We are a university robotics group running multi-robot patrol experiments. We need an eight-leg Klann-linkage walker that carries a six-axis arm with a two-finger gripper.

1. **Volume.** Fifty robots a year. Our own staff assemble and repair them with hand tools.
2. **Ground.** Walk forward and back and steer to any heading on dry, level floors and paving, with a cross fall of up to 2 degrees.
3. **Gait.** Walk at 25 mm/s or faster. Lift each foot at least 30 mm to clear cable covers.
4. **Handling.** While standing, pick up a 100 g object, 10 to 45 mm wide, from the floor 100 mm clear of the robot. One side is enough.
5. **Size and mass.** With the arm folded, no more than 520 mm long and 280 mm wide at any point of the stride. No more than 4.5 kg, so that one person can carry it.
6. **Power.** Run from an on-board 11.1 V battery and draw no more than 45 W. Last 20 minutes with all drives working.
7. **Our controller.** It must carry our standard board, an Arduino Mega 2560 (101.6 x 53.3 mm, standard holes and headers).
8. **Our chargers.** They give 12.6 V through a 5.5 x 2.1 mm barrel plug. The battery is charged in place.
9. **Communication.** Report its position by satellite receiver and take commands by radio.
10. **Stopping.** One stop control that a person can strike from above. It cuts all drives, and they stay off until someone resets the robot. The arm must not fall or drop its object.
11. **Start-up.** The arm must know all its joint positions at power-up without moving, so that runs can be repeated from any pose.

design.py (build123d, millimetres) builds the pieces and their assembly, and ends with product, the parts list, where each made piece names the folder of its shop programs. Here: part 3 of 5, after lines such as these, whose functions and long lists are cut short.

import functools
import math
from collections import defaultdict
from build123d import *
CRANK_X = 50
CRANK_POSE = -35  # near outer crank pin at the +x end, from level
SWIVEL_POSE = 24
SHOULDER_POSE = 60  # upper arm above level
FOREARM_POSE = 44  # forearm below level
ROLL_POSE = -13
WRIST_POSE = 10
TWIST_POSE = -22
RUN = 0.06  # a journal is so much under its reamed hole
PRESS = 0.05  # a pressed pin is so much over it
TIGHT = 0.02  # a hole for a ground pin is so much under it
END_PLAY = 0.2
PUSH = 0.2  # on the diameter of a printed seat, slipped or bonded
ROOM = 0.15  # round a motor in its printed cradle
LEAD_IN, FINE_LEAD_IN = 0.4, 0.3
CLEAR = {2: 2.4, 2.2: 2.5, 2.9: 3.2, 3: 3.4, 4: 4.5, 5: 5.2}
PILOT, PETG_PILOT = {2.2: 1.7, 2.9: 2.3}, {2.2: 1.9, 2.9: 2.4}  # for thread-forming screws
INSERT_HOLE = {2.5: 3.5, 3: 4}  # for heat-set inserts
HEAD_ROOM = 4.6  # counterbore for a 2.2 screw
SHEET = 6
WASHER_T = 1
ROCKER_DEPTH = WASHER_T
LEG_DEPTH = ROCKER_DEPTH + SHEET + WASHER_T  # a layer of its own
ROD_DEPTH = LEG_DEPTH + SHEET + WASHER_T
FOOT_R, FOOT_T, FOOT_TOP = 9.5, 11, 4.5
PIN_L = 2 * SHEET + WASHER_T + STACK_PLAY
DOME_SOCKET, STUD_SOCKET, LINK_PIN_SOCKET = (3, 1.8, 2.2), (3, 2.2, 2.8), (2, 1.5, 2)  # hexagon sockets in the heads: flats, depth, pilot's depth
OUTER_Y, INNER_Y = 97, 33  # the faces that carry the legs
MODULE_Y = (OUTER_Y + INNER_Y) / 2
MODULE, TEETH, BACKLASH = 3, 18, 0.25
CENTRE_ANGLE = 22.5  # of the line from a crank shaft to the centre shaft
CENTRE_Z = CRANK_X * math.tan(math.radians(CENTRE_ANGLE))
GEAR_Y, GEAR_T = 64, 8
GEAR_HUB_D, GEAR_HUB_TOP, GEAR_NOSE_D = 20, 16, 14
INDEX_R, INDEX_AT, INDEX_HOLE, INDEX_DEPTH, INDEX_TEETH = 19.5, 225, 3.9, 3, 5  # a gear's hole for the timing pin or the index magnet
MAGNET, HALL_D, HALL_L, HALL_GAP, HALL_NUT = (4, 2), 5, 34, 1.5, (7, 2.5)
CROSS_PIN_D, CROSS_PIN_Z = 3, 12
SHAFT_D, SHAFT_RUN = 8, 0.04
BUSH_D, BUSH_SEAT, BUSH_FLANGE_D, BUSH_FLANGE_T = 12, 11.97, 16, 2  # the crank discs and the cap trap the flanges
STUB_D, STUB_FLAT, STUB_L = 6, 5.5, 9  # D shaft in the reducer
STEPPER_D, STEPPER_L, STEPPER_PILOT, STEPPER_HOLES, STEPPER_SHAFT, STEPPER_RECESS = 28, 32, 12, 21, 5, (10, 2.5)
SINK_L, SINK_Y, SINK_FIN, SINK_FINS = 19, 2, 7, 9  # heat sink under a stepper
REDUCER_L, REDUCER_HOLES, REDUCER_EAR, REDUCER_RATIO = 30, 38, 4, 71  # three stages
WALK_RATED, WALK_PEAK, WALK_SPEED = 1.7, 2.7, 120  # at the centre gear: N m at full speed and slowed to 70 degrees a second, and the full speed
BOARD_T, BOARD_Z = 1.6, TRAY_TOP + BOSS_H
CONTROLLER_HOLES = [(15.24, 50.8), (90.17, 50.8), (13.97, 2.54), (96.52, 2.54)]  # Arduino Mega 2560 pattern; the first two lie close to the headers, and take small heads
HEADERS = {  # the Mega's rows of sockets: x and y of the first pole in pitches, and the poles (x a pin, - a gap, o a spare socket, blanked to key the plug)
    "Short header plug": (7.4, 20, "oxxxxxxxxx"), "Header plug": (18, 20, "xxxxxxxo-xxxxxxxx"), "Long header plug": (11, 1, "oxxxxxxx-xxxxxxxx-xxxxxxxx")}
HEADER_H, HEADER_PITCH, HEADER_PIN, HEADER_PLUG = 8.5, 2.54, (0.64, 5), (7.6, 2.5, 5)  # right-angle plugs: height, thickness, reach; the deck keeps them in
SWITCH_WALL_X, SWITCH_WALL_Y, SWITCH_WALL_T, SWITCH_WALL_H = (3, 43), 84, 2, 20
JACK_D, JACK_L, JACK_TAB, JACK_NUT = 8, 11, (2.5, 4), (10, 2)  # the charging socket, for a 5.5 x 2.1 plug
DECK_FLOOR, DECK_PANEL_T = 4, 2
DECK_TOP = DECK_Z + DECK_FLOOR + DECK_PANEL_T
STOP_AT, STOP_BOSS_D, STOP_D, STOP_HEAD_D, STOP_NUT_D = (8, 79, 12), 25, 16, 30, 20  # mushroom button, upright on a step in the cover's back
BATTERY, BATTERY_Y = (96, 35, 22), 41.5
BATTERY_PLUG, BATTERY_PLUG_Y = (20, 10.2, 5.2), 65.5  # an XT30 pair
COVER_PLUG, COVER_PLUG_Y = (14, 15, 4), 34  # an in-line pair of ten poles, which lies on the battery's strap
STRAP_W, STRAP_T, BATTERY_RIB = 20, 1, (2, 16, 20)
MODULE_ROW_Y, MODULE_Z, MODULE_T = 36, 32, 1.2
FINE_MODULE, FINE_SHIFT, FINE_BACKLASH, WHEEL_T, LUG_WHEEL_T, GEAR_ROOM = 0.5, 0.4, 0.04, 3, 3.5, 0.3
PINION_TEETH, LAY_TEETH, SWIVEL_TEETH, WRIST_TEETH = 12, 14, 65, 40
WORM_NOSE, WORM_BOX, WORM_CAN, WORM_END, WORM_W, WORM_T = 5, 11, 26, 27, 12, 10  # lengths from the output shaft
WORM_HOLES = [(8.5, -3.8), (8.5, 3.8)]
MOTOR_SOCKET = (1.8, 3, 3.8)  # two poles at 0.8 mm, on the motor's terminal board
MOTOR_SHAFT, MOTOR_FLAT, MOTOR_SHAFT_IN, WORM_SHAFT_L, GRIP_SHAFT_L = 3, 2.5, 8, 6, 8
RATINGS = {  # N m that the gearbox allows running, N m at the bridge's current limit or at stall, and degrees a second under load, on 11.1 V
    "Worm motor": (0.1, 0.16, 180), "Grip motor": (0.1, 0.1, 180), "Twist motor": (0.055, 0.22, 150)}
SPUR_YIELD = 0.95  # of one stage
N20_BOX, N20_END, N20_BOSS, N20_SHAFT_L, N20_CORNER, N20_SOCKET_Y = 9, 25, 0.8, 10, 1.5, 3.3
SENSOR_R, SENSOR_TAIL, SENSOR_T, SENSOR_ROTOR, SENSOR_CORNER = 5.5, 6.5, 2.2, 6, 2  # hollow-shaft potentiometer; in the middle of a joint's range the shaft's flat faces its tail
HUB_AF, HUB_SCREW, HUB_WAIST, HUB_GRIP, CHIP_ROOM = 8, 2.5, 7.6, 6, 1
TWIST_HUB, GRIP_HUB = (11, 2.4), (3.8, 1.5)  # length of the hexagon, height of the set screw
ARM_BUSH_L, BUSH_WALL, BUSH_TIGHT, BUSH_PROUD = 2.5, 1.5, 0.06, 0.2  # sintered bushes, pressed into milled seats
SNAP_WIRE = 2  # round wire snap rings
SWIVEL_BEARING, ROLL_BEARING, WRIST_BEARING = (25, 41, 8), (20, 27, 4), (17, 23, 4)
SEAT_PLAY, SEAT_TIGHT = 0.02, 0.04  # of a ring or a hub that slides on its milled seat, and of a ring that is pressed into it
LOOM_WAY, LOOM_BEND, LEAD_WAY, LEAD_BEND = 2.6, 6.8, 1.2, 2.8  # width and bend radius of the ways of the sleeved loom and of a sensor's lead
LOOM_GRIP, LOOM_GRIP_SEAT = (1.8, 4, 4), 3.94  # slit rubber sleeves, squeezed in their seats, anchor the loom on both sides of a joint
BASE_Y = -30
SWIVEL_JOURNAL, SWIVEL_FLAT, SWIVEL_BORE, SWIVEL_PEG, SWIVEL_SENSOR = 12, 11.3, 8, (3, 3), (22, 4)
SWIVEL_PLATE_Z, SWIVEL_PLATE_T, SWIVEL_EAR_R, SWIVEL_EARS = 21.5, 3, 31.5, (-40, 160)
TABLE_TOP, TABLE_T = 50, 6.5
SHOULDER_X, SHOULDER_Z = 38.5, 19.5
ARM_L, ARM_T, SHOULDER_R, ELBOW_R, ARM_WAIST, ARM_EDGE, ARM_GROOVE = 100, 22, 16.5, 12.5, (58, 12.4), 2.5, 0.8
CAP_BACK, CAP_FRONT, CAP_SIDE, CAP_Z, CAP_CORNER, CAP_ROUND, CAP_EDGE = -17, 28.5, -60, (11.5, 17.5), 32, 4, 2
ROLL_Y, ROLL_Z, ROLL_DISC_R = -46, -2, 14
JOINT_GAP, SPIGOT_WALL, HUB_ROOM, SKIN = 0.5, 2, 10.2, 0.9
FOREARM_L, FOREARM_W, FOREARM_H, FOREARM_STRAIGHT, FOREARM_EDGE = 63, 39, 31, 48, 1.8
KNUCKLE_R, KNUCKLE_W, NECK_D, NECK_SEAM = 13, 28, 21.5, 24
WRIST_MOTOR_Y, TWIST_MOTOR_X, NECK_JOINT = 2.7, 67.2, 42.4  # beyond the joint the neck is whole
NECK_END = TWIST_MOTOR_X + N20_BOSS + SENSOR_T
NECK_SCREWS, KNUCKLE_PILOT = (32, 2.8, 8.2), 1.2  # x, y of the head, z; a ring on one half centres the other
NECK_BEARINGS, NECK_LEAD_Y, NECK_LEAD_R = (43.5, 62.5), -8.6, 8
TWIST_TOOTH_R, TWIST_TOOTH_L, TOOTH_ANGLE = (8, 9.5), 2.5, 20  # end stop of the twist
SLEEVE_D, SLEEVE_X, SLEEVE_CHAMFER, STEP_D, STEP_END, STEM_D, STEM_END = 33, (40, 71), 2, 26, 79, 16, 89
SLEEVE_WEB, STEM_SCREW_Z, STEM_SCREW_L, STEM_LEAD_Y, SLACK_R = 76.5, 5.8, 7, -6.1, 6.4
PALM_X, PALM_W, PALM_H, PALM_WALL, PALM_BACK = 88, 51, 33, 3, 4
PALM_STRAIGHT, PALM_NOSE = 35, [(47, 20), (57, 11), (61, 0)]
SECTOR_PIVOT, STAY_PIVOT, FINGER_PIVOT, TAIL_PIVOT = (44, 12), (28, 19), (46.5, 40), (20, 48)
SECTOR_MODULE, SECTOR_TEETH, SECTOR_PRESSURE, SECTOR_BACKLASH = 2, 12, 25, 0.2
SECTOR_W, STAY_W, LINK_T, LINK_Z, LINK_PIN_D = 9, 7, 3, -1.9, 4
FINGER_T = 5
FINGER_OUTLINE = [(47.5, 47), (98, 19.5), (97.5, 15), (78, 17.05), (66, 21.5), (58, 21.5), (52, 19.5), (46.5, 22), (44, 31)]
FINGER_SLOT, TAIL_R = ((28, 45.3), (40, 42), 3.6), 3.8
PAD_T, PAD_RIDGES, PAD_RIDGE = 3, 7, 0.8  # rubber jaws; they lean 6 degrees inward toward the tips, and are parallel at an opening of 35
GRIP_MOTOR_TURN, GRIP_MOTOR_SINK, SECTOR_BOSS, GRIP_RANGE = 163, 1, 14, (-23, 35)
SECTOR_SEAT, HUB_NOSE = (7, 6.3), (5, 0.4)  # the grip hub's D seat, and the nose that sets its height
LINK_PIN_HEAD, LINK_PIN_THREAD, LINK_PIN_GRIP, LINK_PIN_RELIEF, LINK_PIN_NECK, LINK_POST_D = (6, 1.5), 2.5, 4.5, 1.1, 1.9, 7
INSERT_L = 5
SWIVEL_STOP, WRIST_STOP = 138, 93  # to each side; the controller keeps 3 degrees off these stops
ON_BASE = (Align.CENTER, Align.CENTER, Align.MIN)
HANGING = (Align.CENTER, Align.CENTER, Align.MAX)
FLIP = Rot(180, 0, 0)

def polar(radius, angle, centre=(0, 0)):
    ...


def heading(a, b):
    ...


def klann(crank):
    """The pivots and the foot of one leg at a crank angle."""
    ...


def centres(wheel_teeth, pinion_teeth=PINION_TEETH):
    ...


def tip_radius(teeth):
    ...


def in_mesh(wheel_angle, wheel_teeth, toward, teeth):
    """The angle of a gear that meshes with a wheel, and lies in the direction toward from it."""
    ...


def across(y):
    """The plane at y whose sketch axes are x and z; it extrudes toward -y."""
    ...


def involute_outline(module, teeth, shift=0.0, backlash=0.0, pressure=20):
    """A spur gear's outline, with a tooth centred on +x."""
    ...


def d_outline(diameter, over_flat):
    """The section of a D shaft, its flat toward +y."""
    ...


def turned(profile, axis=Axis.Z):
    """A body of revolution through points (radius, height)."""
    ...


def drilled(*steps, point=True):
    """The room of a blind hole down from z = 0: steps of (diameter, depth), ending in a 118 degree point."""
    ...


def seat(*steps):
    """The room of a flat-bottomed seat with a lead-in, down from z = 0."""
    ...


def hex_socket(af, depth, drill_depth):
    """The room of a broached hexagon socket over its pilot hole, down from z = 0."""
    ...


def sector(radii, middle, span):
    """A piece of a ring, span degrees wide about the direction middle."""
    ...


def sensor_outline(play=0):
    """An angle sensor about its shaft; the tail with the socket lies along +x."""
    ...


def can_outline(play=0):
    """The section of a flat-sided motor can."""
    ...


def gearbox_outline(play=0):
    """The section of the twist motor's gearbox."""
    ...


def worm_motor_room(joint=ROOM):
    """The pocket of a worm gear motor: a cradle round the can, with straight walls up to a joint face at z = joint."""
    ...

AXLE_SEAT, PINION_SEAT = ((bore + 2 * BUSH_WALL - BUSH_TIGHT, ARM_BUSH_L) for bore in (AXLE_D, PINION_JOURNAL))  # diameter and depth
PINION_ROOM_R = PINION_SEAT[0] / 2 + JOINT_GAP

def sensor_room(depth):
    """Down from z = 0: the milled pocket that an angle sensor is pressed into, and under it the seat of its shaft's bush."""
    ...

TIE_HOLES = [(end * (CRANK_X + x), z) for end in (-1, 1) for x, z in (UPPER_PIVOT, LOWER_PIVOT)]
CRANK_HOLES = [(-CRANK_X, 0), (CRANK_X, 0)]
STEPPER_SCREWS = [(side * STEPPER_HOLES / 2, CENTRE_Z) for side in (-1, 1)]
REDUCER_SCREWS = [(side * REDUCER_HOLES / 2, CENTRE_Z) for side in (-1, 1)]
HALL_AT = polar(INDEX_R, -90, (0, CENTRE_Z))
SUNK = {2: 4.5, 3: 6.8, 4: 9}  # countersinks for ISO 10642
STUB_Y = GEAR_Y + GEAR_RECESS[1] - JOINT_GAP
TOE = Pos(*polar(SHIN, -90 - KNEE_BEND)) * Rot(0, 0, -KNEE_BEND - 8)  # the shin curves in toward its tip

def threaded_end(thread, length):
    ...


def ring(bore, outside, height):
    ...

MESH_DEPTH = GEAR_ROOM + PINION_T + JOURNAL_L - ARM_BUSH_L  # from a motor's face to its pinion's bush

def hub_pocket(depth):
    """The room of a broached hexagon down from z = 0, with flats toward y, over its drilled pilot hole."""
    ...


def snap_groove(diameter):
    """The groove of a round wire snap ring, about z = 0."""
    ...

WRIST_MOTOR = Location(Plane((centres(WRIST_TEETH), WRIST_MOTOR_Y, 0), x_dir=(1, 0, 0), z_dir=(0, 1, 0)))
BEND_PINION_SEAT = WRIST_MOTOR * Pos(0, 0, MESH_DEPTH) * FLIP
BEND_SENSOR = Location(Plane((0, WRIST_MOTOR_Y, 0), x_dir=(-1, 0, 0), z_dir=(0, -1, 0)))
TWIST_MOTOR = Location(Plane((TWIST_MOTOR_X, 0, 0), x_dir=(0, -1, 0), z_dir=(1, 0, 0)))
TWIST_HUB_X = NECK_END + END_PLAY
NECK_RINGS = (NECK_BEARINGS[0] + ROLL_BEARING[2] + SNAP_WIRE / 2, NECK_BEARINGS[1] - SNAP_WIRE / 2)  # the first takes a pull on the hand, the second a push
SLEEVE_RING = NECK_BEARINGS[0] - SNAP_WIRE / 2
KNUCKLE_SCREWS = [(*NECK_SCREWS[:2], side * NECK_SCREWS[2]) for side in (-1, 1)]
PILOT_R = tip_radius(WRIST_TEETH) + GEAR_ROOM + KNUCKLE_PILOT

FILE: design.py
@functools.cache
def knuckle_body():
    """The whole knuckle with its neck; bend axis at the origin. The twist motor goes in from the neck's end, and its hub and the sleeve keep it there."""
    bore = ROLL_BEARING[0]
    _, outside, width = WRIST_BEARING
    lead_floor, plugs = WRIST_MOTOR_Y - SENSOR_T - ARM_BUSH_L - SKIN, centres(WRIST_TEETH) + WORM_END
    with BuildPart() as knuckle:
        Cylinder(KNUCKLE_R, KNUCKLE_W, rotation=(90, 0, 0))
        neck, journal = NECK_D / 2, (bore - SEAT_PLAY) / 2
        add(turned([(0, 0), (neck, 0), (neck, NECK_SEAM - 0.4), (neck - 0.4, NECK_SEAM), (neck, NECK_SEAM + 0.4), (neck, NECK_BEARINGS[0]), (journal, NECK_BEARINGS[0]),
                    (journal, NECK_END - LEAD_IN), (journal - LEAD_IN, NECK_END), (0, NECK_END)], Axis.X))
        fillet(edges().filter_by(GeomType.BSPLINE), 2.5)
        extrude(Plane.YZ.offset(NECK_END) * sector(TWIST_TOOTH_R, 90, TOOTH_ANGLE), TWIST_TOOTH_L, dir=(1, 0, 0))
        with Locations(*[Plane.YZ.offset(x) for x in NECK_RINGS]):
            add(snap_groove(bore), mode=Mode.SUBTRACT)
        for side, way in ((1, (HUB_ROOM, KNUCKLE_W / 2 - WRIST_MOTOR_Y)), (-1, (outside - 7.5, KNUCKLE_W / 2 + lead_floor))):
            with Locations(Plane((0, side * KNUCKLE_W / 2, 0), z_dir=(0, side, 0))):
                add(seat((outside - SEAT_TIGHT, width), (outside - 3.2, width + GEAR_ROOM), way), mode=Mode.SUBTRACT)
        with Locations(BEND_SENSOR):
            Cylinder(tip_radius(WRIST_TEETH) + GEAR_ROOM, MESH_DEPTH, align=HANGING, mode=Mode.SUBTRACT)
        with Locations(BEND_SENSOR * FLIP):
            add(sensor_room(SENSOR_T), mode=Mode.SUBTRACT)
        with Locations((-SENSOR_TAIL, WRIST_MOTOR_Y, 0)):  # slot of the sensor's lead
            Box(LEAD_BEND + LEAD_WAY / 2, WRIST_MOTOR_Y - NECK_LEAD_Y, 2 * LEAD_WAY, align=(Align.MAX, Align.MAX, Align.CENTER), mode=Mode.SUBTRACT)
        with Locations(WRIST_MOTOR):
            add(worm_motor_room(-WRIST_MOTOR_Y), mode=Mode.SUBTRACT)
            Cylinder(PINION_ROOM_R, MESH_DEPTH, align=ON_BASE, mode=Mode.SUBTRACT)
        with Locations(BEND_PINION_SEAT):
            add(seat(PINION_SEAT), mode=Mode.SUBTRACT)
        extrude(TWIST_MOTOR * Pos(0, 0, -N20_BOX) * gearbox_outline(SEAT_PLAY / 2), NECK_END - TWIST_MOTOR_X + N20_BOX, mode=Mode.SUBTRACT)
        extrude(TWIST_MOTOR * Pos(0, 0, N20_BOSS) * sensor_outline(-TIGHT / 2), SENSOR_T, mode=Mode.SUBTRACT)
        with BuildSketch(Plane.YZ.offset(NECK_JOINT)):  # the twist motor's can
            add(can_outline(ROOM))
        extrude(amount=TWIST_MOTOR_X - N20_BOX - NECK_JOINT, mode=Mode.SUBTRACT)
        with BuildSketch():  # channel of the loom, beside the motors
            deep = NECK_LEAD_Y - LOOM_WAY / 2 + END_PLAY
            Polygon((0, -WORM_T / 2), (0, deep), (NECK_JOINT - 1, deep), (NECK_RINGS[0] - 2, -NECK_LEAD_R), (NECK_RINGS[1] + 2, -NECK_LEAD_R), (NECK_END, NECK_LEAD_Y), (NECK_END, -WORM_T / 2), align=None)
        extrude(amount=LOOM_WAY / 2, both=True, mode=Mode.SUBTRACT)
        with BuildSketch(Plane.YZ.offset(plugs)):  # room for the motors' plugs
            Circle(NECK_D / 2 - 1.2)
            Rectangle(NECK_D, WORM_W + 2 * ROOM, mode=Mode.INTERSECT)
        extrude(amount=NECK_JOINT - plugs, mode=Mode.SUBTRACT)
        for x, y, z in KNUCKLE_SCREWS:
            with Locations(Plane((x, KNUCKLE_W / 2, z), z_dir=(0, 1, 0))):
                add(drilled((HEAD_ROOM, KNUCKLE_W / 2 - y), (CLEAR[2.2], KNUCKLE_W / 2), (PILOT[2.2], KNUCKLE_W / 2 - y + 7), point=False), mode=Mode.SUBTRACT)
    return knuckle.part


def knuckle_half(play, mode):
    """They part at the motor's face, and along its can at the neck's middle; play: between their steps."""
    step = centres(WRIST_TEETH) + WORM_BOX + ROOM + play
    with BuildPart() as drive_side:
        with BuildSketch():
            Polygon((-KNUCKLE_W, WRIST_MOTOR_Y), (step, WRIST_MOTOR_Y), (step, 0), (NECK_JOINT - play, 0), (NECK_JOINT - play, KNUCKLE_W), (-KNUCKLE_W, KNUCKLE_W), align=None)
        extrude(amount=KNUCKLE_W, both=True)
        with BuildSketch(across(WRIST_MOTOR_Y)):
            Circle(PILOT_R + (SEAT_PLAY / 2 if play else 0))
            if not play:
                with Locations((WORM_NOSE, 0)):
                    Rectangle(KNUCKLE_R, WORM_W + 2 * ROOM, align=(Align.MIN, Align.CENTER), mode=Mode.SUBTRACT)
        extrude(amount=-KNUCKLE_PILOT - play, mode=Mode.SUBTRACT)
    with BuildPart() as shell:
        add(knuckle_body())
        add(drive_side.part, mode=mode)
    return shell.part


def make_knuckle_drive_half():
    return knuckle_half(END_PLAY, Mode.INTERSECT)


def make_knuckle_lead_half():
    return knuckle_half(0, Mode.SUBTRACT)


TWIST_HUB_POCKET = (Location(Plane((SLEEVE_WEB, 0, 0), x_dir=(0, 0, 1), z_dir=(-1, 0, 0))), TWIST_HUB_X + TWIST_HUB[0] + END_PLAY - SLEEVE_WEB)


def make_wrist_sleeve():
    _, outside, width = ROLL_BEARING
    (start, end), bore, cut = SLEEVE_X, (outside + SEAT_PLAY) / 2, SLEEVE_CHAMFER
    with BuildPart() as sleeve:
        add(turned([(bore + LEAD_IN, start), (SLEEVE_D / 2 - cut, start), (SLEEVE_D / 2, start + cut), (SLEEVE_D / 2, end - cut), (SLEEVE_D / 2 - cut, end), (STEP_D / 2, end),
                    (STEP_D / 2, STEP_END), (STEM_D / 2, STEP_END), (STEM_D / 2, STEM_END - LEAD_IN), (STEM_D / 2 - LEAD_IN, STEM_END), (0, STEM_END), (0, SLEEVE_WEB),
                    (STEP_D / 2 - 2, SLEEVE_WEB), (STEP_D / 2 - 2, end - 2), (bore - 1, NECK_BEARINGS[1] + width + 1), (bore - 1, NECK_BEARINGS[1] + width),
                    (bore, NECK_BEARINGS[1] + width), (bore, start + LEAD_IN)], Axis.X))
        with Locations(Plane.YZ.offset(SLEEVE_RING)):
            add(snap_groove(outside), mode=Mode.SUBTRACT)
        for side in (-1, 1):  # two ribs stop the twist
            rib = sector((TWIST_TOOTH_R[0], STEP_D / 2 - 0.5), side * (WRIST_STOP + TOOTH_ANGLE) - 90, TOOTH_ANGLE)
            extrude(Plane.YZ.offset(NECK_END + JOINT_GAP) * rib, SLEEVE_WEB - NECK_END, dir=(1, 0, 0))
        with Locations(TWIST_HUB_POCKET[0]):
            add(hub_pocket(TWIST_HUB_POCKET[1]), mode=Mode.SUBTRACT)
        with BuildSketch(Plane.YZ.offset(STEM_END)):
            with Locations((STEM_LEAD_Y, 0)):
                SlotCenterToCenter(2.4, 2, rotation=90)
        extrude(amount=SLEEVE_WEB - STEM_END, mode=Mode.SUBTRACT)
        with BuildSketch(Plane.YZ.offset(STEM_END)):
            with Locations((0, -STEM_SCREW_Z), (0, STEM_SCREW_Z)):
                Circle(PILOT[2.2] / 2)
        extrude(amount=-STEM_SCREW_L, mode=Mode.SUBTRACT)
    return sleeve.part


# ---------------------------------------------------------------- gripper
GRIP_FLOOR = PALM_WALL - GRIP_MOTOR_SINK
GRIP_MOTOR = Pos(SECTOR_PIVOT[0], -SECTOR_PIVOT[1], GRIP_FLOOR - PALM_H / 2 + WORM_T) * Rot(0, 0, GRIP_MOTOR_TURN)
LINK_PIN_Z = LINK_Z + LINK_T + END_PLAY  # the faces that the link pins' shoulders bear on
PALM_PIVOTS = [SECTOR_PIVOT, STAY_PIVOT, (STAY_PIVOT[0], -STAY_PIVOT[1])]
SECTOR_L, STAY_L = math.dist(SECTOR_PIVOT, FINGER_PIVOT), math.dist(STAY_PIVOT, TAIL_PIVOT)

def make_gripper_body():
    with BuildPart() as body:
        with BuildSketch():
            with BuildLine():
                Polyline((PALM_STRAIGHT, PALM_W / 2), (0, PALM_W / 2), (0, -PALM_W / 2), (PALM_STRAIGHT, -PALM_W / 2))
                Spline((PALM_STRAIGHT, PALM_W / 2), *PALM_NOSE, *[(x, -y) for x, y in PALM_NOSE[-2::-1]], (PALM_STRAIGHT, -PALM_W / 2))
            make_face()
        extrude(amount=PALM_H / 2, both=True)
        fillet(edges().filter_by(Axis.Y).group_by(Axis.X)[0], PALM_WALL + 1)
        with BuildSketch(Plane.XZ):
            with Locations((PALM_BACK, 0)):
                RectangleRounded(2 * PALM_W, PALM_H - 2 * PALM_WALL, 1.5, align=(Align.MIN, Align.CENTER))
        extrude(amount=PALM_W, both=True, mode=Mode.SUBTRACT)
        with Locations(*[(x, y, LINK_PIN_Z) for x, y in PALM_PIVOTS]):
            Cylinder(LINK_POST_D / 2, PALM_H / 2 - LINK_PIN_Z - 1, align=ON_BASE)
            Cylinder(LINK_PIN_HEAD[0] / 2 + 0.25, PALM_H, align=HANGING, mode=Mode.SUBTRACT)  # the pins go in from below
        with Locations(*[Plane((x, y, LINK_PIN_Z), z_dir=(0, 0, -1)) for x, y in PALM_PIVOTS]):
            Cylinder(INSERT_HOLE[LINK_PIN_THREAD] / 2, INSERT_L + 1.5, align=HANGING, mode=Mode.SUBTRACT)
        with Locations(GRIP_MOTOR * Pos(-WORM_NOSE - ROOM, 0, -WORM_T)):
            Box(WORM_NOSE + WORM_END + 2 * ROOM, WORM_W + 2 * ROOM, GRIP_MOTOR_SINK, align=(Align.MIN, Align.CENTER, Align.MIN), mode=Mode.SUBTRACT)
        with Locations(*[GRIP_MOTOR * Pos(x, y, -WORM_T - GRIP_FLOOR) * Rot(180, 0, 0) for x, y in WORM_HOLES]):
            CounterSinkHole(CLEAR[2] / 2, SUNK[2] / 2, GRIP_FLOOR, 90)
        with Locations(Plane.YZ):
            Cylinder((STEM_D + PUSH) / 2, STEM_END - PALM_X, align=ON_BASE, mode=Mode.SUBTRACT)
            for place, diameter in (((0, -STEM_SCREW_Z), CLEAR[2.2]), ((0, STEM_SCREW_Z), CLEAR[2.2]), ((STEM_LEAD_Y, 0), 4)):
                with Locations(place):
                    Cylinder(diameter / 2, PALM_BACK, align=ON_BASE, mode=Mode.SUBTRACT)
    return body.part


def sector_link(teeth_at, count):
    """A link along +x with count teeth about the direction teeth_at."""
    pitch = 360 / SECTOR_TEETH
    first = teeth_at - pitch * (count - 1) / 2
    with BuildPart() as link:
        with BuildSketch():
            add(involute_outline(SECTOR_MODULE, SECTOR_TEETH, 0, SECTOR_BACKLASH, SECTOR_PRESSURE), rotation=first)
            Polygon((0, 0), *[polar(SECTOR_L, first + pitch * (tooth - 0.5)) for tooth in range(count + 1)], align=None, mode=Mode.INTERSECT)
            Circle(SECTOR_BOSS / 2)
            SlotCenterPoint((SECTOR_L / 2, 0), (SECTOR_L, 0), SECTOR_W)
            with Locations((SECTOR_L, 0)):
                Circle(LINK_PIN_D / 2, mode=Mode.SUBTRACT)
        extrude(amount=LINK_T)
    return link.part


SECTOR_POSE = heading(SECTOR_PIVOT, FINGER_PIVOT)


SECTOR_CLOCK = GRIP_MOTOR_TURN + sum(GRIP_RANGE) / 2 + SECTOR_POSE - 90  # of the hub in the drive sector: it centres the range on the sensor's track
SECTOR_BORE = tuple(size - TIGHT for size in SECTOR_SEAT)


def make_drive_sector():
    with BuildPart() as link:
        add(sector_link(90 + SECTOR_POSE, 3))
        with BuildSketch():  # pressed on the grip hub
            add(d_outline(*SECTOR_BORE), rotation=SECTOR_CLOCK)
        extrude(amount=LINK_T, mode=Mode.SUBTRACT)
    return link.part


def make_idle_sector():
    with BuildPart() as link:
        add(sector_link(-90 - SECTOR_POSE, 4))
        Hole(LINK_PIN_D / 2)
    return link.part


def make_finger_stay():
    with BuildPart() as stay:
        with BuildSketch():
            Rectangle(STAY_L, STAY_W / 2 + 0.5, align=(Align.MIN, Align.CENTER))
            with Locations((0, 0), (STAY_L, 0)):
                Circle(STAY_W / 2)
                Circle(LINK_PIN_D / 2, mode=Mode.SUBTRACT)
        extrude(amount=LINK_T)
    return stay.part


def make_finger():
    """In the gripper's coordinates, centred on its thickness."""
    start, end, width = FINGER_SLOT
    with BuildPart() as finger:
        with BuildSketch():
            with BuildLine():
                tail = ThreePointArc(*[polar(TAIL_R, angle, TAIL_PIVOT) for angle in (240, 165, 80)])
                Polyline(tail @ 1, *FINGER_OUTLINE, tail @ 0)
            make_face()
            SlotCenterPoint(((start[0] + end[0]) / 2, (start[1] + end[1]) / 2), end, width, mode=Mode.SUBTRACT)
            with Locations(FINGER_PIVOT, TAIL_PIVOT):
                Circle(INSERT_HOLE[LINK_PIN_THREAD] / 2, mode=Mode.SUBTRACT)
        extrude(amount=FINGER_T / 2, both=True)
    return finger.part


def make_finger_pad():
    """A ridged rubber jaw, in the finger's coordinates."""
    (tip, land), (heel, root) = FINGER_OUTLINE[2:4]
    steps = 2 * PAD_RIDGES
    ridges = [(tip + (heel - tip) * step / steps, land + (root - land) * step / steps - PAD_T + PAD_RIDGE * (step % 2)) for step in range(steps + 1)]
    with BuildPart() as pad:
        with BuildSketch():
            Polygon(*ridges[::-1], (tip, land), (heel, root), align=None)
        extrude(amount=FINGER_T / 2, both=True)
    return pad.part


LINK_PIN_TOP = LINK_T + END_PLAY + LINK_PIN_HEAD[1]
LINK_PIN_PROFILE = [
    *threaded_end(LINK_PIN_THREAD, LINK_PIN_GRIP), (LINK_PIN_THREAD / 2, -LINK_PIN_RELIEF), (LINK_PIN_NECK / 2, -LINK_PIN_RELIEF), (LINK_PIN_NECK / 2, 0), ((LINK_PIN_D - RUN) / 2, 0), ((LINK_PIN_D - RUN) / 2, LINK_T + END_PLAY),
    (LINK_PIN_HEAD[0] / 2, LINK_T + END_PLAY), (LINK_PIN_HEAD[0] / 2, LINK_PIN_TOP - LEAD_IN), (LINK_PIN_HEAD[0] / 2 - LEAD_IN, LINK_PIN_TOP)]


def make_link_pin():
    with BuildPart() as pin:
        add(turned([(0, -LINK_PIN_GRIP), *LINK_PIN_PROFILE, (0, LINK_PIN_TOP)]))
        with Locations((0, 0, LINK_PIN_TOP)):
            add(hex_socket(*LINK_PIN_SOCKET), mode=Mode.SUBTRACT)
    return pin.part


# ---------------------------------------------------------------- bought parts
def screw(thread, length, head, recess, pointed=False):
    """A screw with its head's profile (radius, height) and the room of its recess."""
    with BuildPart() as body:
        tip, taper = (0.1, 0.8) if pointed else (0.38, 0.12)
        add(turned([(0, -length), (thread * tip, -length), (thread / 2, thread * taper - length), *head, (0, head[-1][1])]))
        with Locations((0, 0, head[-1][1])):
            add(recess, mode=Mode.SUBTRACT)
    return body.part


def key_recess(af, depth):
    with BuildPart() as recess:
        with BuildSketch():
            RegularPolygon(af / 2, 6, major_radius=False)
        extrude(amount=-depth)
    return recess.part


def cross_recess(span, depth):
    with BuildPart() as recess:
        Box(span, span / 5, depth, align=HANGING)
        Box(span / 5, span, depth, align=HANGING)
    return recess.part


def make_cap_screw(length):  # ISO 4762 M3
    return screw(3, length, [(1.5, 0), (2.75, 0), (2.75, 2.7), (2.5, 3)], key_recess(2.5, 1.65))


def make_sunk_screw(thread, length):  # ISO 10642
    return screw(thread, length, [(thread / 2, -0.62 * thread), (1.12 * thread, 0)], key_recess({2: 1.3, 3: 2, 4: 2.5}[thread], thread * 0.44))


def make_button_screw(thread, length):  # ISO 7380
    head = [(thread * radius, thread * height) for radius, height in ((0.5, 0), (0.95, 0), (0.95, 0.1), (0.77, 0.37), (0.43, 0.55))]
    return screw(thread, length, head, key_recess({3: 2, 4: 2.5}[thread], thread / 3))


def make_pan_screw(thread, length):  # ISO 7045, and thread-forming screws
    radius, height = {2.2: (2.1, 1.8), 2.9: (2.75, 2.4), 4: (4, 3.1)}[thread]
    head = [(thread / 2, 0), (radius, 0), (radius, height * 0.5), (radius * 0.85, height * 0.8), (radius * 0.6, height)]
    return screw(thread, length, head, cross_recess(radius, height / 2), pointed=thread in PILOT)


def make_set_screw():  # ISO 4026 M2.5 x 3
    return screw(2.5, 3, [(1.25, 0)], key_recess(1.3, 1.2))


def make_nut(af, thread, height):
    with BuildPart() as nut:
        with BuildSketch():
            RegularPolygon(af / 2, 6, major_radius=False)
            Circle(thread / 2, mode=Mode.SUBTRACT)
        extrude(amount=height)
    return nut.part


def make_lock_nut():  # ISO 10511 M4
    with BuildPart() as nut:
        add(make_nut(7, 4, 3.2))
        add(turned([(2, 3.2), (3.3, 3.2), (3.3, 4.5), (2.8, 5), (2, 5)]))
    return nut.part


def make_insert(thread, length):  # heat-set
    with BuildPart() as insert:
        Cylinder(INSERT_HOLE[thread] / 2, length, align=HANGING)
        Hole(thread / 2)
    return insert.part


def make_washer(bore, outside):
    return ring(bore, outside, WASHER_T)


def make_dowel(diameter, length):  # ISO 2338
    with BuildPart() as dowel:
        Cylinder(diameter / 2, length, align=ON_BASE)
        chamfer(edges().filter_by(GeomType.CIRCLE), diameter / 10)
    return dowel.part


def make_spring_pin():  # ISO 8752 3 x 20
    with BuildPart() as pin:
        Cylinder(CROSS_PIN_D / 2, GEAR_HUB_D, align=HANGING)
        chamfer(edges().filter_by(GeomType.CIRCLE), 0.6, 0.3)
        Hole(CROSS_PIN_D / 2 - 0.6)
        Box(0.36, CROSS_PIN_D, GEAR_HUB_D, align=(Align.CENTER, Align.MAX, Align.MAX), mode=Mode.SUBTRACT)
    return pin.part


def make_bush():
    with BuildPart() as bush:
        Cylinder(BUSH_D / 2, SHEET, align=HANGING)
        Cylinder(BUSH_FLANGE_D / 2, BUSH_FLANGE_T, align=ON_BASE)
        Hole(SHAFT_D / 2)
        rims = edges().filter_by(GeomType.CIRCLE).group_by(Axis.Z)
        chamfer(rims[0] + rims[-1], LEAD_IN)
    return bush.part


def make_arm_bush(bore):
    with BuildPart() as bush:
        add(ring(bore + TIGHT, bore + 2 * BUSH_WALL, ARM_BUSH_L))
        chamfer(edges().filter_by(GeomType.CIRCLE), 0.2)
    return bush.part


def make_snap_ring(diameter, opening):  # DIN 7993
    gap = math.degrees(2 * math.asin(opening / diameter))
    with BuildPart() as wire:
        Torus(diameter / 2, SNAP_WIRE / 2, major_angle=360 - gap, rotation=(0, 0, gap / 2))
    return wire.part


def make_tolerance_ring(shaft, bore, _):
    """A slit strip whose waves spring between a shaft and a bore."""
    strip, waves = 0.15, round(1.5 * shaft)
    with BuildPart() as band:
        with BuildSketch():
            add(sector((shaft / 2 - TIGHT, shaft / 2 + strip), 180, 360 - 120 / waves))
            for wave in range(waves):
                add(sector((shaft / 2, bore / 2 + TIGHT), 360 * (wave + 0.5) / waves, 120 / waves))
        extrude(amount=WHEEL_T)
    return band.part


def make_loom_grip():
    bore, outside, length = LOOM_GRIP
    with BuildPart() as sleeve:
        Cylinder(outside / 2, length)
        Hole(bore / 2)
        Box(outside, END_PLAY, length, align=(Align.MAX, Align.CENTER, Align.CENTER), mode=Mode.SUBTRACT)
    return sleeve.part


def make_inner_ring(bore, outside, width):
    return ring(bore, bore + (outside - bore) * 0.32, width)


def make_outer_ring(bore, outside, width):
    """With the balls and shields."""
    return ring(bore + (outside - bore) * 0.32 + RUN, outside, width)


def make_stepper():
    with BuildPart() as motor:
        Cylinder(STEPPER_D / 2, STEPPER_L, align=HANGING)
        chamfer(edges().sort_by(Axis.Z)[0], 1)
        Cylinder((STEPPER_PILOT - RUN) / 2, 2, align=ON_BASE)
        with Locations((0, 0, 2)):
            Hole((STEPPER_SHAFT + RUN) / 2, STEPPER_L - 1)
        with Locations((-STEPPER_HOLES / 2, 0), (STEPPER_HOLES / 2, 0)):
            Hole(3 / 2, 5)
        with Locations((0, STEPPER_D / 2, 7 - STEPPER_L)):
            Box(10, 6, 5)  # socket
        with Locations((0, 0, -STEPPER_L)):
            Hole(STEPPER_RECESS[0] / 2, STEPPER_RECESS[1])
    return motor.part


def make_heat_sink():
    """A finned clip that springs on a 28 mm motor; it is open toward +y."""
    radius, wall = STEPPER_D / 2, 1.2
    with BuildPart() as sink:
        with BuildSketch():
            add(sector((radius, radius + wall), -90, 230))
            with PolarLocations(radius + wall / 2, SINK_FINS, -162, 144, endpoint=True):
                Rectangle(SINK_FIN, wall, align=(Align.MIN, Align.CENTER))
        extrude(amount=SINK_L)
    return sink.part


def make_index_sensor():
    """Hall switch in a threaded barrel, its face at z = 0."""
    with BuildPart() as barrel:
        Cylinder(HALL_D / 2, HALL_L, align=HANGING)
        chamfer(edges().filter_by(GeomType.CIRCLE), LEAD_IN)
    return barrel.part


def make_magnet():
    with BuildPart() as magnet:
        Cylinder(MAGNET[0] / 2, MAGNET[1], align=ON_BASE)
    return magnet.part


def d_shaft(diameter, over_flat, inside, outside):
    """A motor's shaft: round in the motor, with a flat toward +y above z = 0."""
    with BuildPart() as shaft:
        with Locations((0, 0, -inside)):
            Cylinder(diameter / 2, inside + outside, align=ON_BASE)
        with Locations((0, over_flat - diameter / 2)):
            Box(diameter, diameter, outside, align=(Align.CENTER, Align.MIN, Align.MIN), mode=Mode.SUBTRACT)
    return shaft.part


def make_stepper_shaft():
    return d_shaft(STEPPER_SHAFT, STEPPER_SHAFT - 0.5, STEPPER_L - 4, SHEET + 10)


def make_reducer():
    with BuildPart() as housing:
        Cylinder(STEPPER_D / 2, REDUCER_L, align=ON_BASE)
        with BuildSketch():
            SlotCenterToCenter(REDUCER_HOLES, 9)
            with Locations((-REDUCER_HOLES / 2, 0), (REDUCER_HOLES / 2, 0)):
                Circle(CLEAR[3] / 2, mode=Mode.SUBTRACT)
        extrude(amount=REDUCER_EAR)
        Cylinder((STEPPER_PILOT - RUN) / 2, 2, align=HANGING)
        with Locations((0, 0, REDUCER_L)):
            CounterBoreHole((SHAFT_D + RUN) / 2, (BUSH_D + RUN) / 2, REDUCER_L / 2)
    return housing.part


def make_reducer_input():
    with BuildPart() as sun:
        Cylinder(SHAFT_D / 2, REDUCER_L / 2, align=ON_BASE)
        extrude(d_outline(STEPPER_SHAFT, STEPPER_SHAFT - 0.5), 10.5, mode=Mode.SUBTRACT)
    return sun.part


def make_reducer_output():
    length = STUB_Y - INNER_Y - SHEET - REDUCER_L / 2 - END_PLAY
    with BuildPart() as carrier:
        Cylinder(BUSH_D / 2, length, align=HANGING)
        extrude(d_outline(STUB_D, STUB_FLAT), -STUB_L - 0.5, mode=Mode.SUBTRACT)
        Cone(STUB_D / 2 - 1 + LEAD_IN, STUB_D / 2 + LEAD_IN, 1, align=HANGING, mode=Mode.SUBTRACT)
    return carrier.part


def make_worm_motor():
    """N20 motor with a worm gearbox and a socket on its terminals: the output stands on z = 0, the motor lies along +x."""
    with BuildPart() as motor:
        with Locations((-WORM_NOSE, 0)):
            Box(WORM_NOSE + WORM_BOX, WORM_W, WORM_T, align=(Align.MIN, Align.CENTER, Align.MAX))
        extrude(Plane.YZ.offset(WORM_BOX) * Pos(0, -WORM_T / 2) * can_outline(), WORM_END - WORM_BOX)
        with Locations((WORM_END, 0, -WORM_T / 2)):
            Box(*MOTOR_SOCKET, align=(Align.MIN, Align.CENTER, Align.CENTER))
        Hole((MOTOR_SHAFT + RUN) / 2, MOTOR_SHAFT_IN + END_PLAY)
        with Locations(*WORM_HOLES):
            Hole(2 / 2)
    return motor.part


def make_motor_shaft(length):
    return d_shaft(MOTOR_SHAFT, MOTOR_FLAT, MOTOR_SHAFT_IN, length)


def make_twist_motor():
    """N20 motor with a straight gearbox and a socket on its terminals, behind its face at z = 0."""
    with BuildPart() as motor:
        extrude(gearbox_outline(), -N20_BOX)
        Cylinder(2, N20_BOSS, align=ON_BASE)
        extrude(can_outline(), -N20_END)
        with Locations((0, N20_SOCKET_Y, -N20_END)):
            Box(*MOTOR_SOCKET[::-1], align=HANGING)
        with Locations((0, 0, 1)):
            Hole((MOTOR_SHAFT + RUN) / 2, 9.5)
    return motor.part


def make_angle_sensor():
    with BuildPart() as case:
        extrude(sensor_outline(), SENSOR_T)
        Hole((SENSOR_ROTOR + RUN) / 2)
        with Locations((SENSOR_TAIL, 0, SENSOR_T / 2)):
            Box(1.5, 3.4, 1.2, align=(Align.MAX, Align.CENTER, Align.CENTER), mode=Mode.SUBTRACT)  # socket, three poles at 0.8 mm
    return case.part


def make_sensor_rotor(outside, bore, height):
    with BuildPart() as rotor:
        Cylinder(outside / 2, height, align=ON_BASE)
        extrude(d_outline(*bore), height, mode=Mode.SUBTRACT)
    return rotor.part


def make_swivel_sensor():
    diameter, height = SWIVEL_SENSOR
    with BuildPart() as case:
        add(ring(SWIVEL_JOURNAL + 3 + RUN, diameter, height))
        with Locations((diameter / 2 - 1, 0)):
            Box(4, 7, height, align=(Align.MIN, Align.CENTER, Align.MIN))  # socket
    return case.part


def header_poles(name, kinds):
    """The places on the controller of a header's poles of these kinds."""
    x, y, poles = HEADERS[name]
    return [((x + count) * HEADER_PITCH, y * HEADER_PITCH) for count, kind in enumerate(poles) if kind in kinds]


def header_middle(name):
    """The middle of a header's housing, and the side toward the controller's middle, on which its ribbon leaves."""
    (first, y), *_, (last, _) = header_poles(name, "xo")
    return (first + last) / 2, y, 1 if y < CONTROLLER_HOLES[0][1] / 2 else -1


def make_header_plug(name):
    """Right-angle pin housing at the end of a ribbon, in the controller's coordinates."""
    (height, thickness, reach), (x, y, side) = HEADER_PLUG, header_middle(name)
    length = len(HEADERS[name][2]) * HEADER_PITCH
    with BuildPart() as strip:
        with Locations(*header_poles(name, "x")):
            Box(HEADER_PIN[0], *HEADER_PIN, align=HANGING)
        with Locations((x, y)):
            Box(length, thickness, height, align=ON_BASE)
        with Locations((x, y + side * reach / 2, height)):
            Box(length, reach, thickness, align=HANGING)
    return strip.part


def make_controller():
    """Arduino Mega 2560: the board with its sockets, headers and processor."""
    with BuildPart() as board:
        Box(101.6, 53.3, BOARD_T, align=Align.MIN)
        with Locations(*CONTROLLER_HOLES):
            Hole(CLEAR[2.9] / 2)
        for x, y, length, width, height in ((-6.3, 32, 16, 12, 11), (-1.8, 3.2, 13, 9, 11), (92.7, 6, 5, 41.5, HEADER_H), (45, 20, 14, 14, 1.2)):
            with Locations((x, y, BOARD_T)):
                Box(length, width, height, align=Align.MIN)
        with BuildSketch(Plane.XY.offset(BOARD_T)):
            with Locations(*[at for name in HEADERS for at in header_poles(name, "xo")]):
                Rectangle(HEADER_PITCH, HEADER_PITCH)
        extrude(amount=HEADER_H)
        with Locations(*[(x, y, BOARD_T + HEADER_H) for name in HEADERS for x, y in header_poles(name, "x")]):
            Box(HEADER_PIN[0] - PRESS, HEADER_PIN[0] - PRESS, HEADER_PIN[1] + 1, align=HANGING, mode=Mode.SUBTRACT)  # between the contact springs
        with Locations((-6.3, 38, BOARD_T + 5.5)):
            Box(16, 8.4, 7.8, mode=Mode.SUBTRACT)  # USB B
        with Locations(Plane((-1.8, 7.7, BOARD_T + 6.5), z_dir=(-1, 0, 0))):
            Hole(3.1, 9)  # barrel socket
    return board.part


def make_battery():
    with BuildPart() as pack:
        Box(*BATTERY, align=ON_BASE)
        fillet(edges(), 2)
    return pack.part


def make_battery_plug():
    """An XT30 plug in its socket; the leads leave by both ends."""
    with BuildPart() as pair:
        Box(*BATTERY_PLUG, align=ON_BASE)
        chamfer(edges().filter_by(Axis.X).group_by(Axis.Y)[-1], 1.2)  # keys it
    return pair.part


def make_cover_plug():
    """A latching plug in its socket; the leads leave by both ends."""
    with BuildPart() as pair:
        Box(*COVER_PLUG, align=ON_BASE)
        chamfer(edges().filter_by(Axis.X).group_by(Axis.Z)[-1], 1)  # keys it
    return pair.part


def make_charge_socket():
    """Barrel socket for a 5.5 x 2.1 plug; the panel's front at z = 0."""
    with BuildPart() as barrel:
        add(turned([(0, -JACK_L), (JACK_D / 2, -JACK_L), (JACK_D / 2, 0), (5.2, 0), (5.2, 2), (2.9, 2), (2.9, -7.5), (1, -7.5), (1, 0.5), (0, 0.5)]))
        with Locations(*[(side * JACK_TAB[0], 0, -JACK_L) for side in (-1, 1)]):
            Box(0.4, 2.5, JACK_TAB[1], align=HANGING)
    return barrel.part


def make_battery_strap():
    _, width, height = BATTERY
    with BuildPart() as strap:
        with BuildSketch(Plane.YZ):
            with Locations((0, (height - DECK_PANEL_T) / 2)):
                RectangleRounded(width + 2 * STRAP_T, height + DECK_PANEL_T + 2 * STRAP_T, STRAP_T)
                Rectangle(width, height + DECK_PANEL_T, mode=Mode.SUBTRACT)
        extrude(amount=STRAP_W / 2, both=True)
    return strap.part


def make_module(length, width, top):
    """A small radio board under z = 0, with its antenna or shield of the size top."""
    with BuildPart() as board:
        Box(length, width, MODULE_T, align=HANGING)
        Box(*top, align=ON_BASE)
        with Locations(*[(side * (length / 2 - 3), side * (width / 2 - 3)) for side in (-1, 1)]):
            Hole(CLEAR[2.2] / 2)
        with Locations((0, width / 2 - 2, -MODULE_T)):
            Box(10, 4, 4, align=HANGING)  # socket
    return board.part


def make_main_switch():
    """Rocker switch for a 19.2 x 13 cut-out; the panel's front at z = 0."""
    with BuildPart() as housing:
        Box(18.9, 12.7, 12.5, align=HANGING)
        Box(21, 15, 2, align=ON_BASE)
        with BuildSketch(Plane.XZ):  # snap wedges
            Polygon((9.4, -SWITCH_WALL_T + 0.4), (10.15, -SWITCH_WALL_T - 0.4), (9.4, -8), align=None)
            mirror(about=Plane.YZ)
        extrude(amount=3, both=True)
        Box(16.6, 11, 3, align=ON_BASE, mode=Mode.SUBTRACT)
        with Locations((0, 0, -12.5), (7, 0, -12.5)):
            Box(0.8, 4.8, 7.5, align=HANGING)
    return housing.part


def make_switch_rocker():
    with BuildPart() as rocker:
        with BuildSketch(Plane.XZ):
            Polygon((-8.2, 0), (8.2, 0), (8.2, 5), (0, 2.8), (-8.2, 2.4), align=None)
        extrude(amount=5.4, both=True)
    return rocker.part


def make_stop_switch():
    """Emergency stop switch in a short M16 x 1 barrel; the panel's front at z = 0."""
    radius = STOP_D / 2
    with BuildPart() as barrel:
        add(turned([(0, -15), (radius - 1, -15), (radius - 1, -9.5), (radius, -9.5), (radius, 0), (10, 0), (10, 4), (9, 5), (6.7, 5), (6.7, 0), (0, 0)]))
        with Locations((-2.5, 0, -15), (2.5, 0, -15)):
            Box(0.5, 2.8, 4.5, align=HANGING)
    return barrel.part


def make_stop_button():
    """Mushroom head: it latches when struck, and is released by a twist."""
    with BuildPart() as head:
        with Locations((0, 0, 9)):
            Cylinder(STOP_HEAD_D / 2, 11, align=ON_BASE)
        fillet(edges().sort_by(Axis.Z)[-1], 6)
        with Locations((0, 0, 4)):
            Cylinder(6.6, 5, align=ON_BASE)
    return head.part


def make_stop_nut():
    with BuildPart() as nut:
        add(ring(STOP_D, STOP_NUT_D, 4))
        with PolarLocations(STOP_NUT_D / 2, 12):
            Hole(1)
    return nut.part


# ---------------------------------------------------------------- where the copies go
places, bodies = defaultdict(list), defaultdict(list)
joins, joints, stops, loops, couples, drives, cables = [], [], [], [], [], [], []

CRANKS = {"near": CRANK_POSE, "far": 180 - CRANK_POSE}  # the outer pin at each module's own +x end
PARKED = {side: angle % 360 for side, angle in CRANKS.items()}  # the turn of each drive that brings its magnet to the index sensor, with the outer feet down
CRANK_Z = FOOT_R - min(klann(angle)["foot"][1] for angle in (CRANK_POSE, -CRANK_POSE, 180 - CRANK_POSE, 180 + CRANK_POSE))
BODY = Pos(0, 0, CRANK_Z)
UP, DOWN = (0, 0, 1), (0, 0, -1)
MELTED_IN = "press"  # knurled inserts are pushed in hot


def point(frame, *at):
    return [round(value, 4) for value in (frame * Pos(*at)).position]


def way(frame, toward=UP):
    return [round(value, 6) for value in (frame * Pos(*toward)).position - frame.position]


def facing(toward, *at):
    """A place whose z points along toward, and whose x stays along +x where it can."""
    return Location(Plane(at, x_dir=(0, 0, 1) if toward[0] else (1, 0, 0), z_dir=toward))


def fit(piece, body, *where, toward=UP, travel=30, held=None):
    """Places copies of a piece on a body, and gives the step that brings them in; held: the copy that they are joined to, and how."""
    copies = []
    for place in where:
        places[piece].append(place)
        copies.append(f"{piece}-{len(places[piece])}")
    bodies[body] += copies
    joins.extend([copy, *held] for copy in copies if held)
    return {"put": copies, "from": way(where[0], toward), "travel": travel}


def copy_of(step):
    return step["put"][0]


def together(*steps):
    """The parts of several steps in one, which go in as the first does."""
    return {**steps[0], "put": [copy for step in steps for copy in step["put"]]}


def group(name, steps, frame, toward=UP, travel=40, path=None):
    """Steps that build a group aside, and then bring it in."""
    move = {"path": [way(frame, leg) for leg in path]} if path else {"from": way(frame, toward), "travel": travel}
    return [{"group": name, "steps": steps}, {"put": ["@" + name], **move}]


def hinge(moves, on, frame, axis=UP, span=None, name=None):
    joints.append({"name": name or moves, "type": "hinge", "on": on, "moves": moves, "at": point(frame, 0, 0, 0), "axis": way(frame, axis), **({"range": list(span)} if span else {})})


def close_loop(first, second, frame):
    loops.append({"between": [first, second], "at": point(frame, 0, 0, 0), "axis": way(frame)})


def lead(diameter, *stations, colour="black"):
    """A cable through stations of (body, frame, point, direction)."""
    cables.append({"d": diameter, "finish": f"{colour} plastic", "through": [[body, point(frame, *at), way(frame, Vector(toward).normalized())] for body, frame, at, toward in stations]})


def along(body, frame, *stations):
    return [(body, frame, at, toward) for at, toward in stations]


# ---------------------------------------------------------------- legs and side modules
def fit_leg(name, crank, face, end, outward, angle, disc_turn):
    """One leg with its crank disc. face: the crank shaft's middle on the plate's face; end, outward: its signs in the module's x and z."""
    pivot = klann(angle if end > 0 else 180 - angle)
    plane, sign = face * Rot(0, 90 - 90 * end, 0), end * outward

    def link(start, to, depth):
        return plane * Pos(*pivot[start], sign * (depth + SHEET / 2)) * Rot(0, 0, heading(pivot[start], pivot[to]))

    def axis(at, depth):
        return plane * Pos(*pivot[at], sign * depth) * Rot(90 - 90 * sign, 0, 0)

    def pin(at, body, depth, host):
        return fit("Pivot pin", body, axis(at, depth) * FLIP, held=(copy_of(host), "press"), travel=20)

    def washer(at, body, depth):
        return fit("Pivot washer", body, axis(at, depth + SHEET), travel=12)

    def cap(at, body, depth):
        return fit("Pivot screw", body, axis(at, depth + PIN_L), travel=12)

    upper, lower, leg, rod = (f"{name} {part}" for part in ("upper rocker", "lower rocker", "leg", "rod"))
    out = axis("shaft", 0)
    upper_link = fit("Upper rocker", upper, link("upper", "hip", ROCKER_DEPTH))
    lower_link = fit("Lower rocker", lower, link("lower", "mid", LEG_DEPTH))
    disc = fit("Outer crank disc" if outward > 0 else "Inner crank disc", crank, face * Rot(0, 0, disc_turn) * Rot(90 - 90 * outward, 0, 0) * Pos(0, 0, LEG_DEPTH))
    knee = link("knee", "hip", LEG_DEPTH) * Rot(0, 0, -90)
    shank = fit("Leg", leg, knee)
    foot = fit("Foot", leg, knee * TOE, toward=(0, -1, 0), travel=15, held=(copy_of(shank), "snap"))
    pivots = [("pin", crank), ("mid", lower), ("knee", leg)]
    steps = [
        fit("Stud washer", "frame", axis("upper", 0), travel=10),
        *group(upper, [upper_link, pin("hip", upper, ROCKER_DEPTH, upper_link)], out, travel=20),
        fit("Upper stud", "frame", axis("upper", ROCKER_DEPTH), travel=20),
        fit("Rocker spacer", "frame", axis("lower", 0), travel=10),
        *group(lower, [lower_link, pin("mid", lower, LEG_DEPTH, lower_link)], out, travel=20),
        fit("Lower stud", "frame", axis("lower", LEG_DEPTH), travel=28),
        *group(f"{name} disc", [disc, pin("pin", crank, LEG_DEPTH, disc)], out, travel=20),
        fit("Disc screw", crank, axis("shaft", LEG_DEPTH + SHEET), travel=16),
        washer("hip", upper, ROCKER_DEPTH),
        *group(leg, [shank, foot, pin("knee", leg, LEG_DEPTH, shank)], out, travel=20),
        cap("hip", upper, ROCKER_DEPTH),
        together(*[washer(at, body, LEG_DEPTH) for at, body in pivots]),
        fit("Connecting rod", rod, link("pin", "knee", ROD_DEPTH), toward=(0, 0, sign), travel=15),
        together(*[cap(at, body, LEG_DEPTH) for at, body in pivots])]
    hinge(rod, crank, axis("pin", ROD_DEPTH + SHEET / 2))
    hinge(leg, rod, axis("knee", ROD_DEPTH + SHEET / 2))
    hinge(upper, "frame", axis("upper", ROCKER_DEPTH + SHEET / 2))
    hinge(lower, "frame", axis("lower", LEG_DEPTH + SHEET / 2))
    close_loop(rod, lower, axis("mid", ROD_DEPTH + SHEET / 2))
    close_loop(leg, upper, axis("hip", LEG_DEPTH + SHEET / 2))
    return steps


def pinned_gear(body, frame):
    gear = fit("Gear", body, frame * Pos(0, 0, GEAR_Y), toward=DOWN, travel=55)
    return [gear, fit("Cross pin", body, frame * facing((1, 0, 0), GEAR_HUB_D / 2, 0, GEAR_Y + CROSS_PIN_Z), travel=25, held=(copy_of(gear), "press"))]


def fit_module(side):
    """A side module in its own frame: x along the robot, y up, z outward from the robot's middle."""
    module = BODY * Rot(0, 0, 0 if side == "near" else 180) * Location(Plane.XZ)
    angle, drive, rotor = CRANKS[side], f"{side} drive", f"{side} stepper"
    centre_turn = in_mesh(angle, TEETH, 180 - CENTRE_ANGLE, TEETH) - INDEX_TEETH * 360 / TEETH
    centre = module * Pos(0, CENTRE_Z)
    shaft = centre * Rot(0, 0, centre_turn)
    gear_side = INNER_Y + SHEET

    inner = fit("Inner plate", "frame", module * Pos(0, 0, INNER_Y))
    stepper = together(fit("Stepper", "frame", centre * Pos(0, 0, INNER_Y), toward=DOWN), fit("Stepper shaft", rotor, centre * Pos(0, 0, INNER_Y)))
    reducer = together(fit("Reducer", "frame", centre * Pos(0, 0, gear_side)), fit("Reducer input", rotor, centre * Pos(0, 0, gear_side)), fit("Reducer output", drive, shaft * Pos(0, 0, STUB_Y)))
    steps = [
        inner,
        fit("Bush", "frame", *[module * Pos(x, y, INNER_Y) * FLIP for x, y in CRANK_HOLES], travel=12, held=(copy_of(inner), "press")),
        fit("Index sensor", "frame", module * Pos(*HALL_AT, GEAR_Y - HALL_GAP), travel=40),
        fit("Index nut", "frame", module * Pos(*HALL_AT, gear_side)),
        fit("Index nut", "frame", module * Pos(*HALL_AT, INNER_Y) * FLIP, travel=10),
        stepper,
        fit("Stepper screw", "frame", *[module * Pos(x, y, gear_side) for x, y in STEPPER_SCREWS]),
        fit("Heat sink", "frame", centre * Pos(0, 0, SINK_Y), toward=DOWN, held=(copy_of(stepper), "clamp")),
        reducer,
        fit("Reducer screw", "frame", *[module * Pos(x, y, gear_side + REDUCER_EAR) for x, y in REDUCER_SCREWS]),
        fit("Tie rod", "frame", *[module * Pos(x, y, INNER_Y) for x, y in TIE_HOLES], held=(copy_of(inner), "press"))]
    hinge(drive, "frame", centre * Pos(0, 0, OUTER_Y - SHEET / 2))
    hinge(rotor, "frame", centre * Pos(0, 0, INNER_Y - STEPPER_L / 2))
    couples.append({"follows": rotor, "drive": drive, "ratio": REDUCER_RATIO, "between": reducer["put"][1:], "unit": True})
    drives.append({"joint": drive, "by": stepper["put"], "rated": WALK_RATED, "peak": WALK_PEAK, "speed": WALK_SPEED})

    outer = fit("Outer plate", "frame", module * Pos(0, 0, OUTER_Y - SHEET))
    centre_gear = pinned_gear(drive, shaft)
    outer_steps = [
        outer,
        fit("Bush", "frame", *[module * Pos(x, y, OUTER_Y) for x, y in (*CRANK_HOLES, (0, CENTRE_Z))], travel=12, held=(copy_of(outer), "press")),
        fit("Centre shaft", drive, shaft * Pos(0, 0, STUB_Y), travel=50),
        *centre_gear,
        fit("Index magnet", drive, shaft * Pos(*polar(INDEX_R, INDEX_AT), GEAR_Y), toward=DOWN, travel=10, held=(copy_of(centre_gear[0]), "press"))]
    legs = []
    for end, turn in ((1, angle), (-1, angle + 90)):  # the second shaft sits a quarter turn on with its gear, so that the teeth mesh
        place = "front" if end * module.x_axis.direction.X > 0 else "rear"
        crank, axis = f"{side} {place} crank", module * Pos(end * CRANK_X, 0)
        gear = pinned_gear(crank, axis * Rot(0, 0, turn))
        steps += group(crank, [fit("Crank shaft", crank, axis * Pos(0, 0, MODULE_Y) * Rot(0, 0, turn)), *gear], module, travel=80)
        hinge(crank, "frame", axis * Pos(0, 0, MODULE_Y))
        couples.append({"follows": crank, "drive": drive, "ratio": -1, "between": [copy_of(gear[0]), copy_of(centre_gear[0])]})
        for row, face, outward in (("outer", OUTER_Y, 1), ("inner", INNER_Y, -1)):
            pin_angle = angle + 180 * (end != outward)
            legs += fit_leg(f"{side} {place} {row}", crank, axis * Pos(0, 0, face), end, outward, pin_angle, pin_angle)
    steps += group(f"{side} outer plate", outer_steps, module, travel=60) + legs
    steps.append(fit("Tray post", "frame", *[module * Rot(-90, 0, 0) * Pos(x, -OUTER_Y) for x, _ in CRANK_HOLES], toward=(0, -1, 0), held=(copy_of(outer), "snap")))
    return group(f"{side} module", steps, BODY, travel=150)


# ---------------------------------------------------------------- arm
DECK = BODY * Pos(0, 0, DECK_TOP)
BASE = DECK * Pos(0, BASE_Y)
TABLE = BASE * Pos(0, 0, TABLE_TOP) * Rot(0, 0, SWIVEL_POSE)
SHOULDER = TABLE * Pos(SHOULDER_X, 0, SHOULDER_Z)
UPPER_ARM = SHOULDER * Rot(0, -SHOULDER_POSE, 0)
ELBOW = UPPER_ARM * Pos(ARM_L, 0) * Rot(0, SHOULDER_POSE + FOREARM_POSE, 0)

FOREARM = ELBOW * Pos(CAP_FRONT + JOINT_GAP, ROLL_Y, ROLL_Z) * Rot(ROLL_POSE, 0, 0) * FLIP  # its lead cheek toward the elbow
KNUCKLE = FOREARM * Pos(FOREARM_L, 0) * Rot(0, WRIST_POSE, 0)
HAND = KNUCKLE * Rot(TWIST_POSE, 0, 0) * FLIP
PALM = HAND * Pos(PALM_X, 0)
SWIVEL_SENSOR_AT = BASE * Pos(0, 0, SWIVEL_PLATE_Z - SWIVEL_SENSOR[1]) * Rot(0, 0, 90)
FORWARD, BACK, LEFT, RIGHT = (1, 0, 0), (-1, 0, 0), (0, 1, 0), (0, -1, 0)


def from_pose(span, pose):
    return [limit - pose for limit in span]


def stopped_hinge(name, moves, on, frame, axis, limit, pose, *between):
    span = from_pose((-limit, limit), pose)
    hinge(moves, on, frame, axis, span, name)
    stops.extend({"joint": name, "at": end, "between": list(between)} for end in span)


def bearing(name, place, inner_body, outer_body, outer_seat=None, **move):
    return together(fit(f"{name} inner ring", inner_body, place, **move), fit(f"{name} outer ring", outer_body, place, held=outer_seat))


def angle_sensor(name, body, place, moves, shaft, seat, **move):
    """A potentiometer with its rotor on the flat of a joint's own shaft, behind the clutch; seat: the copy that holds its case, and how."""
    return together(fit(name, body, place, held=seat, **move), fit(f"{name} rotor", moves, Location(place.position, shaft.orientation)))


def drive_by(joint, unit, piece, *stages, slip=math.inf):
    """slip: the torque at the joint that its clutch lets through."""
    rated, peak, speed = RATINGS[piece]
    gain = math.prod(stage * SPUR_YIELD for stage in stages)
    drives.append({"joint": joint, "by": unit["put"], "rated": round(rated * gain, 3), "peak": round(min(peak * gain, slip), 3), "speed": round(speed / math.prod(stages))})


def meshed(place, teeth, wheel, wheel_teeth):
    """The place of a gear, turned so that it meshes with a wheel."""
    seen = place.inverse() * wheel
    tooth, middle = tuple(seen.x_axis.direction), tuple(seen.position)
    return place * Rot(0, 0, in_mesh(heading((0, 0), tooth), wheel_teeth, heading(middle, (0, 0)), teeth))


def clutched(piece, body, place, shaft, ring="Tolerance ring"):
    """The steps of a tolerance ring on a shaft, and of the wheel that is pressed over it as far as the shoulder at place."""
    band = fit(ring, body, place, travel=10, held=(copy_of(shaft), "press"))
    return [band, fit(piece, body, place, travel=10, held=(copy_of(band), "press"))]


def geared_motor(joint, body, motor, wheel, wheel_at, teeth, follows, sense, piece="Pinion", pinion_at=Pos(0, 0, GEAR_ROOM), **move):
    """The steps of a worm gear motor and of its pinion, which turns in the given sense when the wheel's joint turns forward."""
    rotor, shaft = f"{joint} pinion", meshed(motor, PINION_TEETH, wheel_at, teeth)
    unit = together(fit("Worm motor", body, motor, **move), fit("Worm motor shaft", rotor, shaft))
    gear = {**fit(piece, rotor, shaft * pinion_at, travel=WORM_SHAFT_L), "from": way(motor)}
    hinge(rotor, body, motor * Pos(0, 0, -WORM_T / 2))
    couples.append({"follows": rotor, "drive": follows, "ratio": sense * teeth / PINION_TEETH, "between": [copy_of(gear), copy_of(wheel)]})
    return unit, gear


def direct_motor(joint, piece, body, motor, moves, hub):
    """The step of a gear motor whose shaft turns a joint by the hub at that place."""
    unit = together(fit(piece, body, motor), fit(f"{piece} shaft", moves, Location(motor.position, hub.orientation)))
    drive_by(joint, unit, piece)
    return unit


def hub_screw(moves, hub, height):
    return fit("Hub screw", moves, hub * facing(LEFT, 0, HUB_AF / 2, height), travel=8)


def bush(piece, body, place, host):
    """A bush that is pressed into a seat whose mouth is at place, and whose z points out of it."""
    return fit(piece, body, place * Pos(0, 0, -ARM_BUSH_L), travel=10, held=(copy_of(host), "press"))


def loom_grip(body, place, host, toward=FORWARD):
    return fit("Loom grip", body, place, toward=toward, travel=10, held=(copy_of(host), "press"))
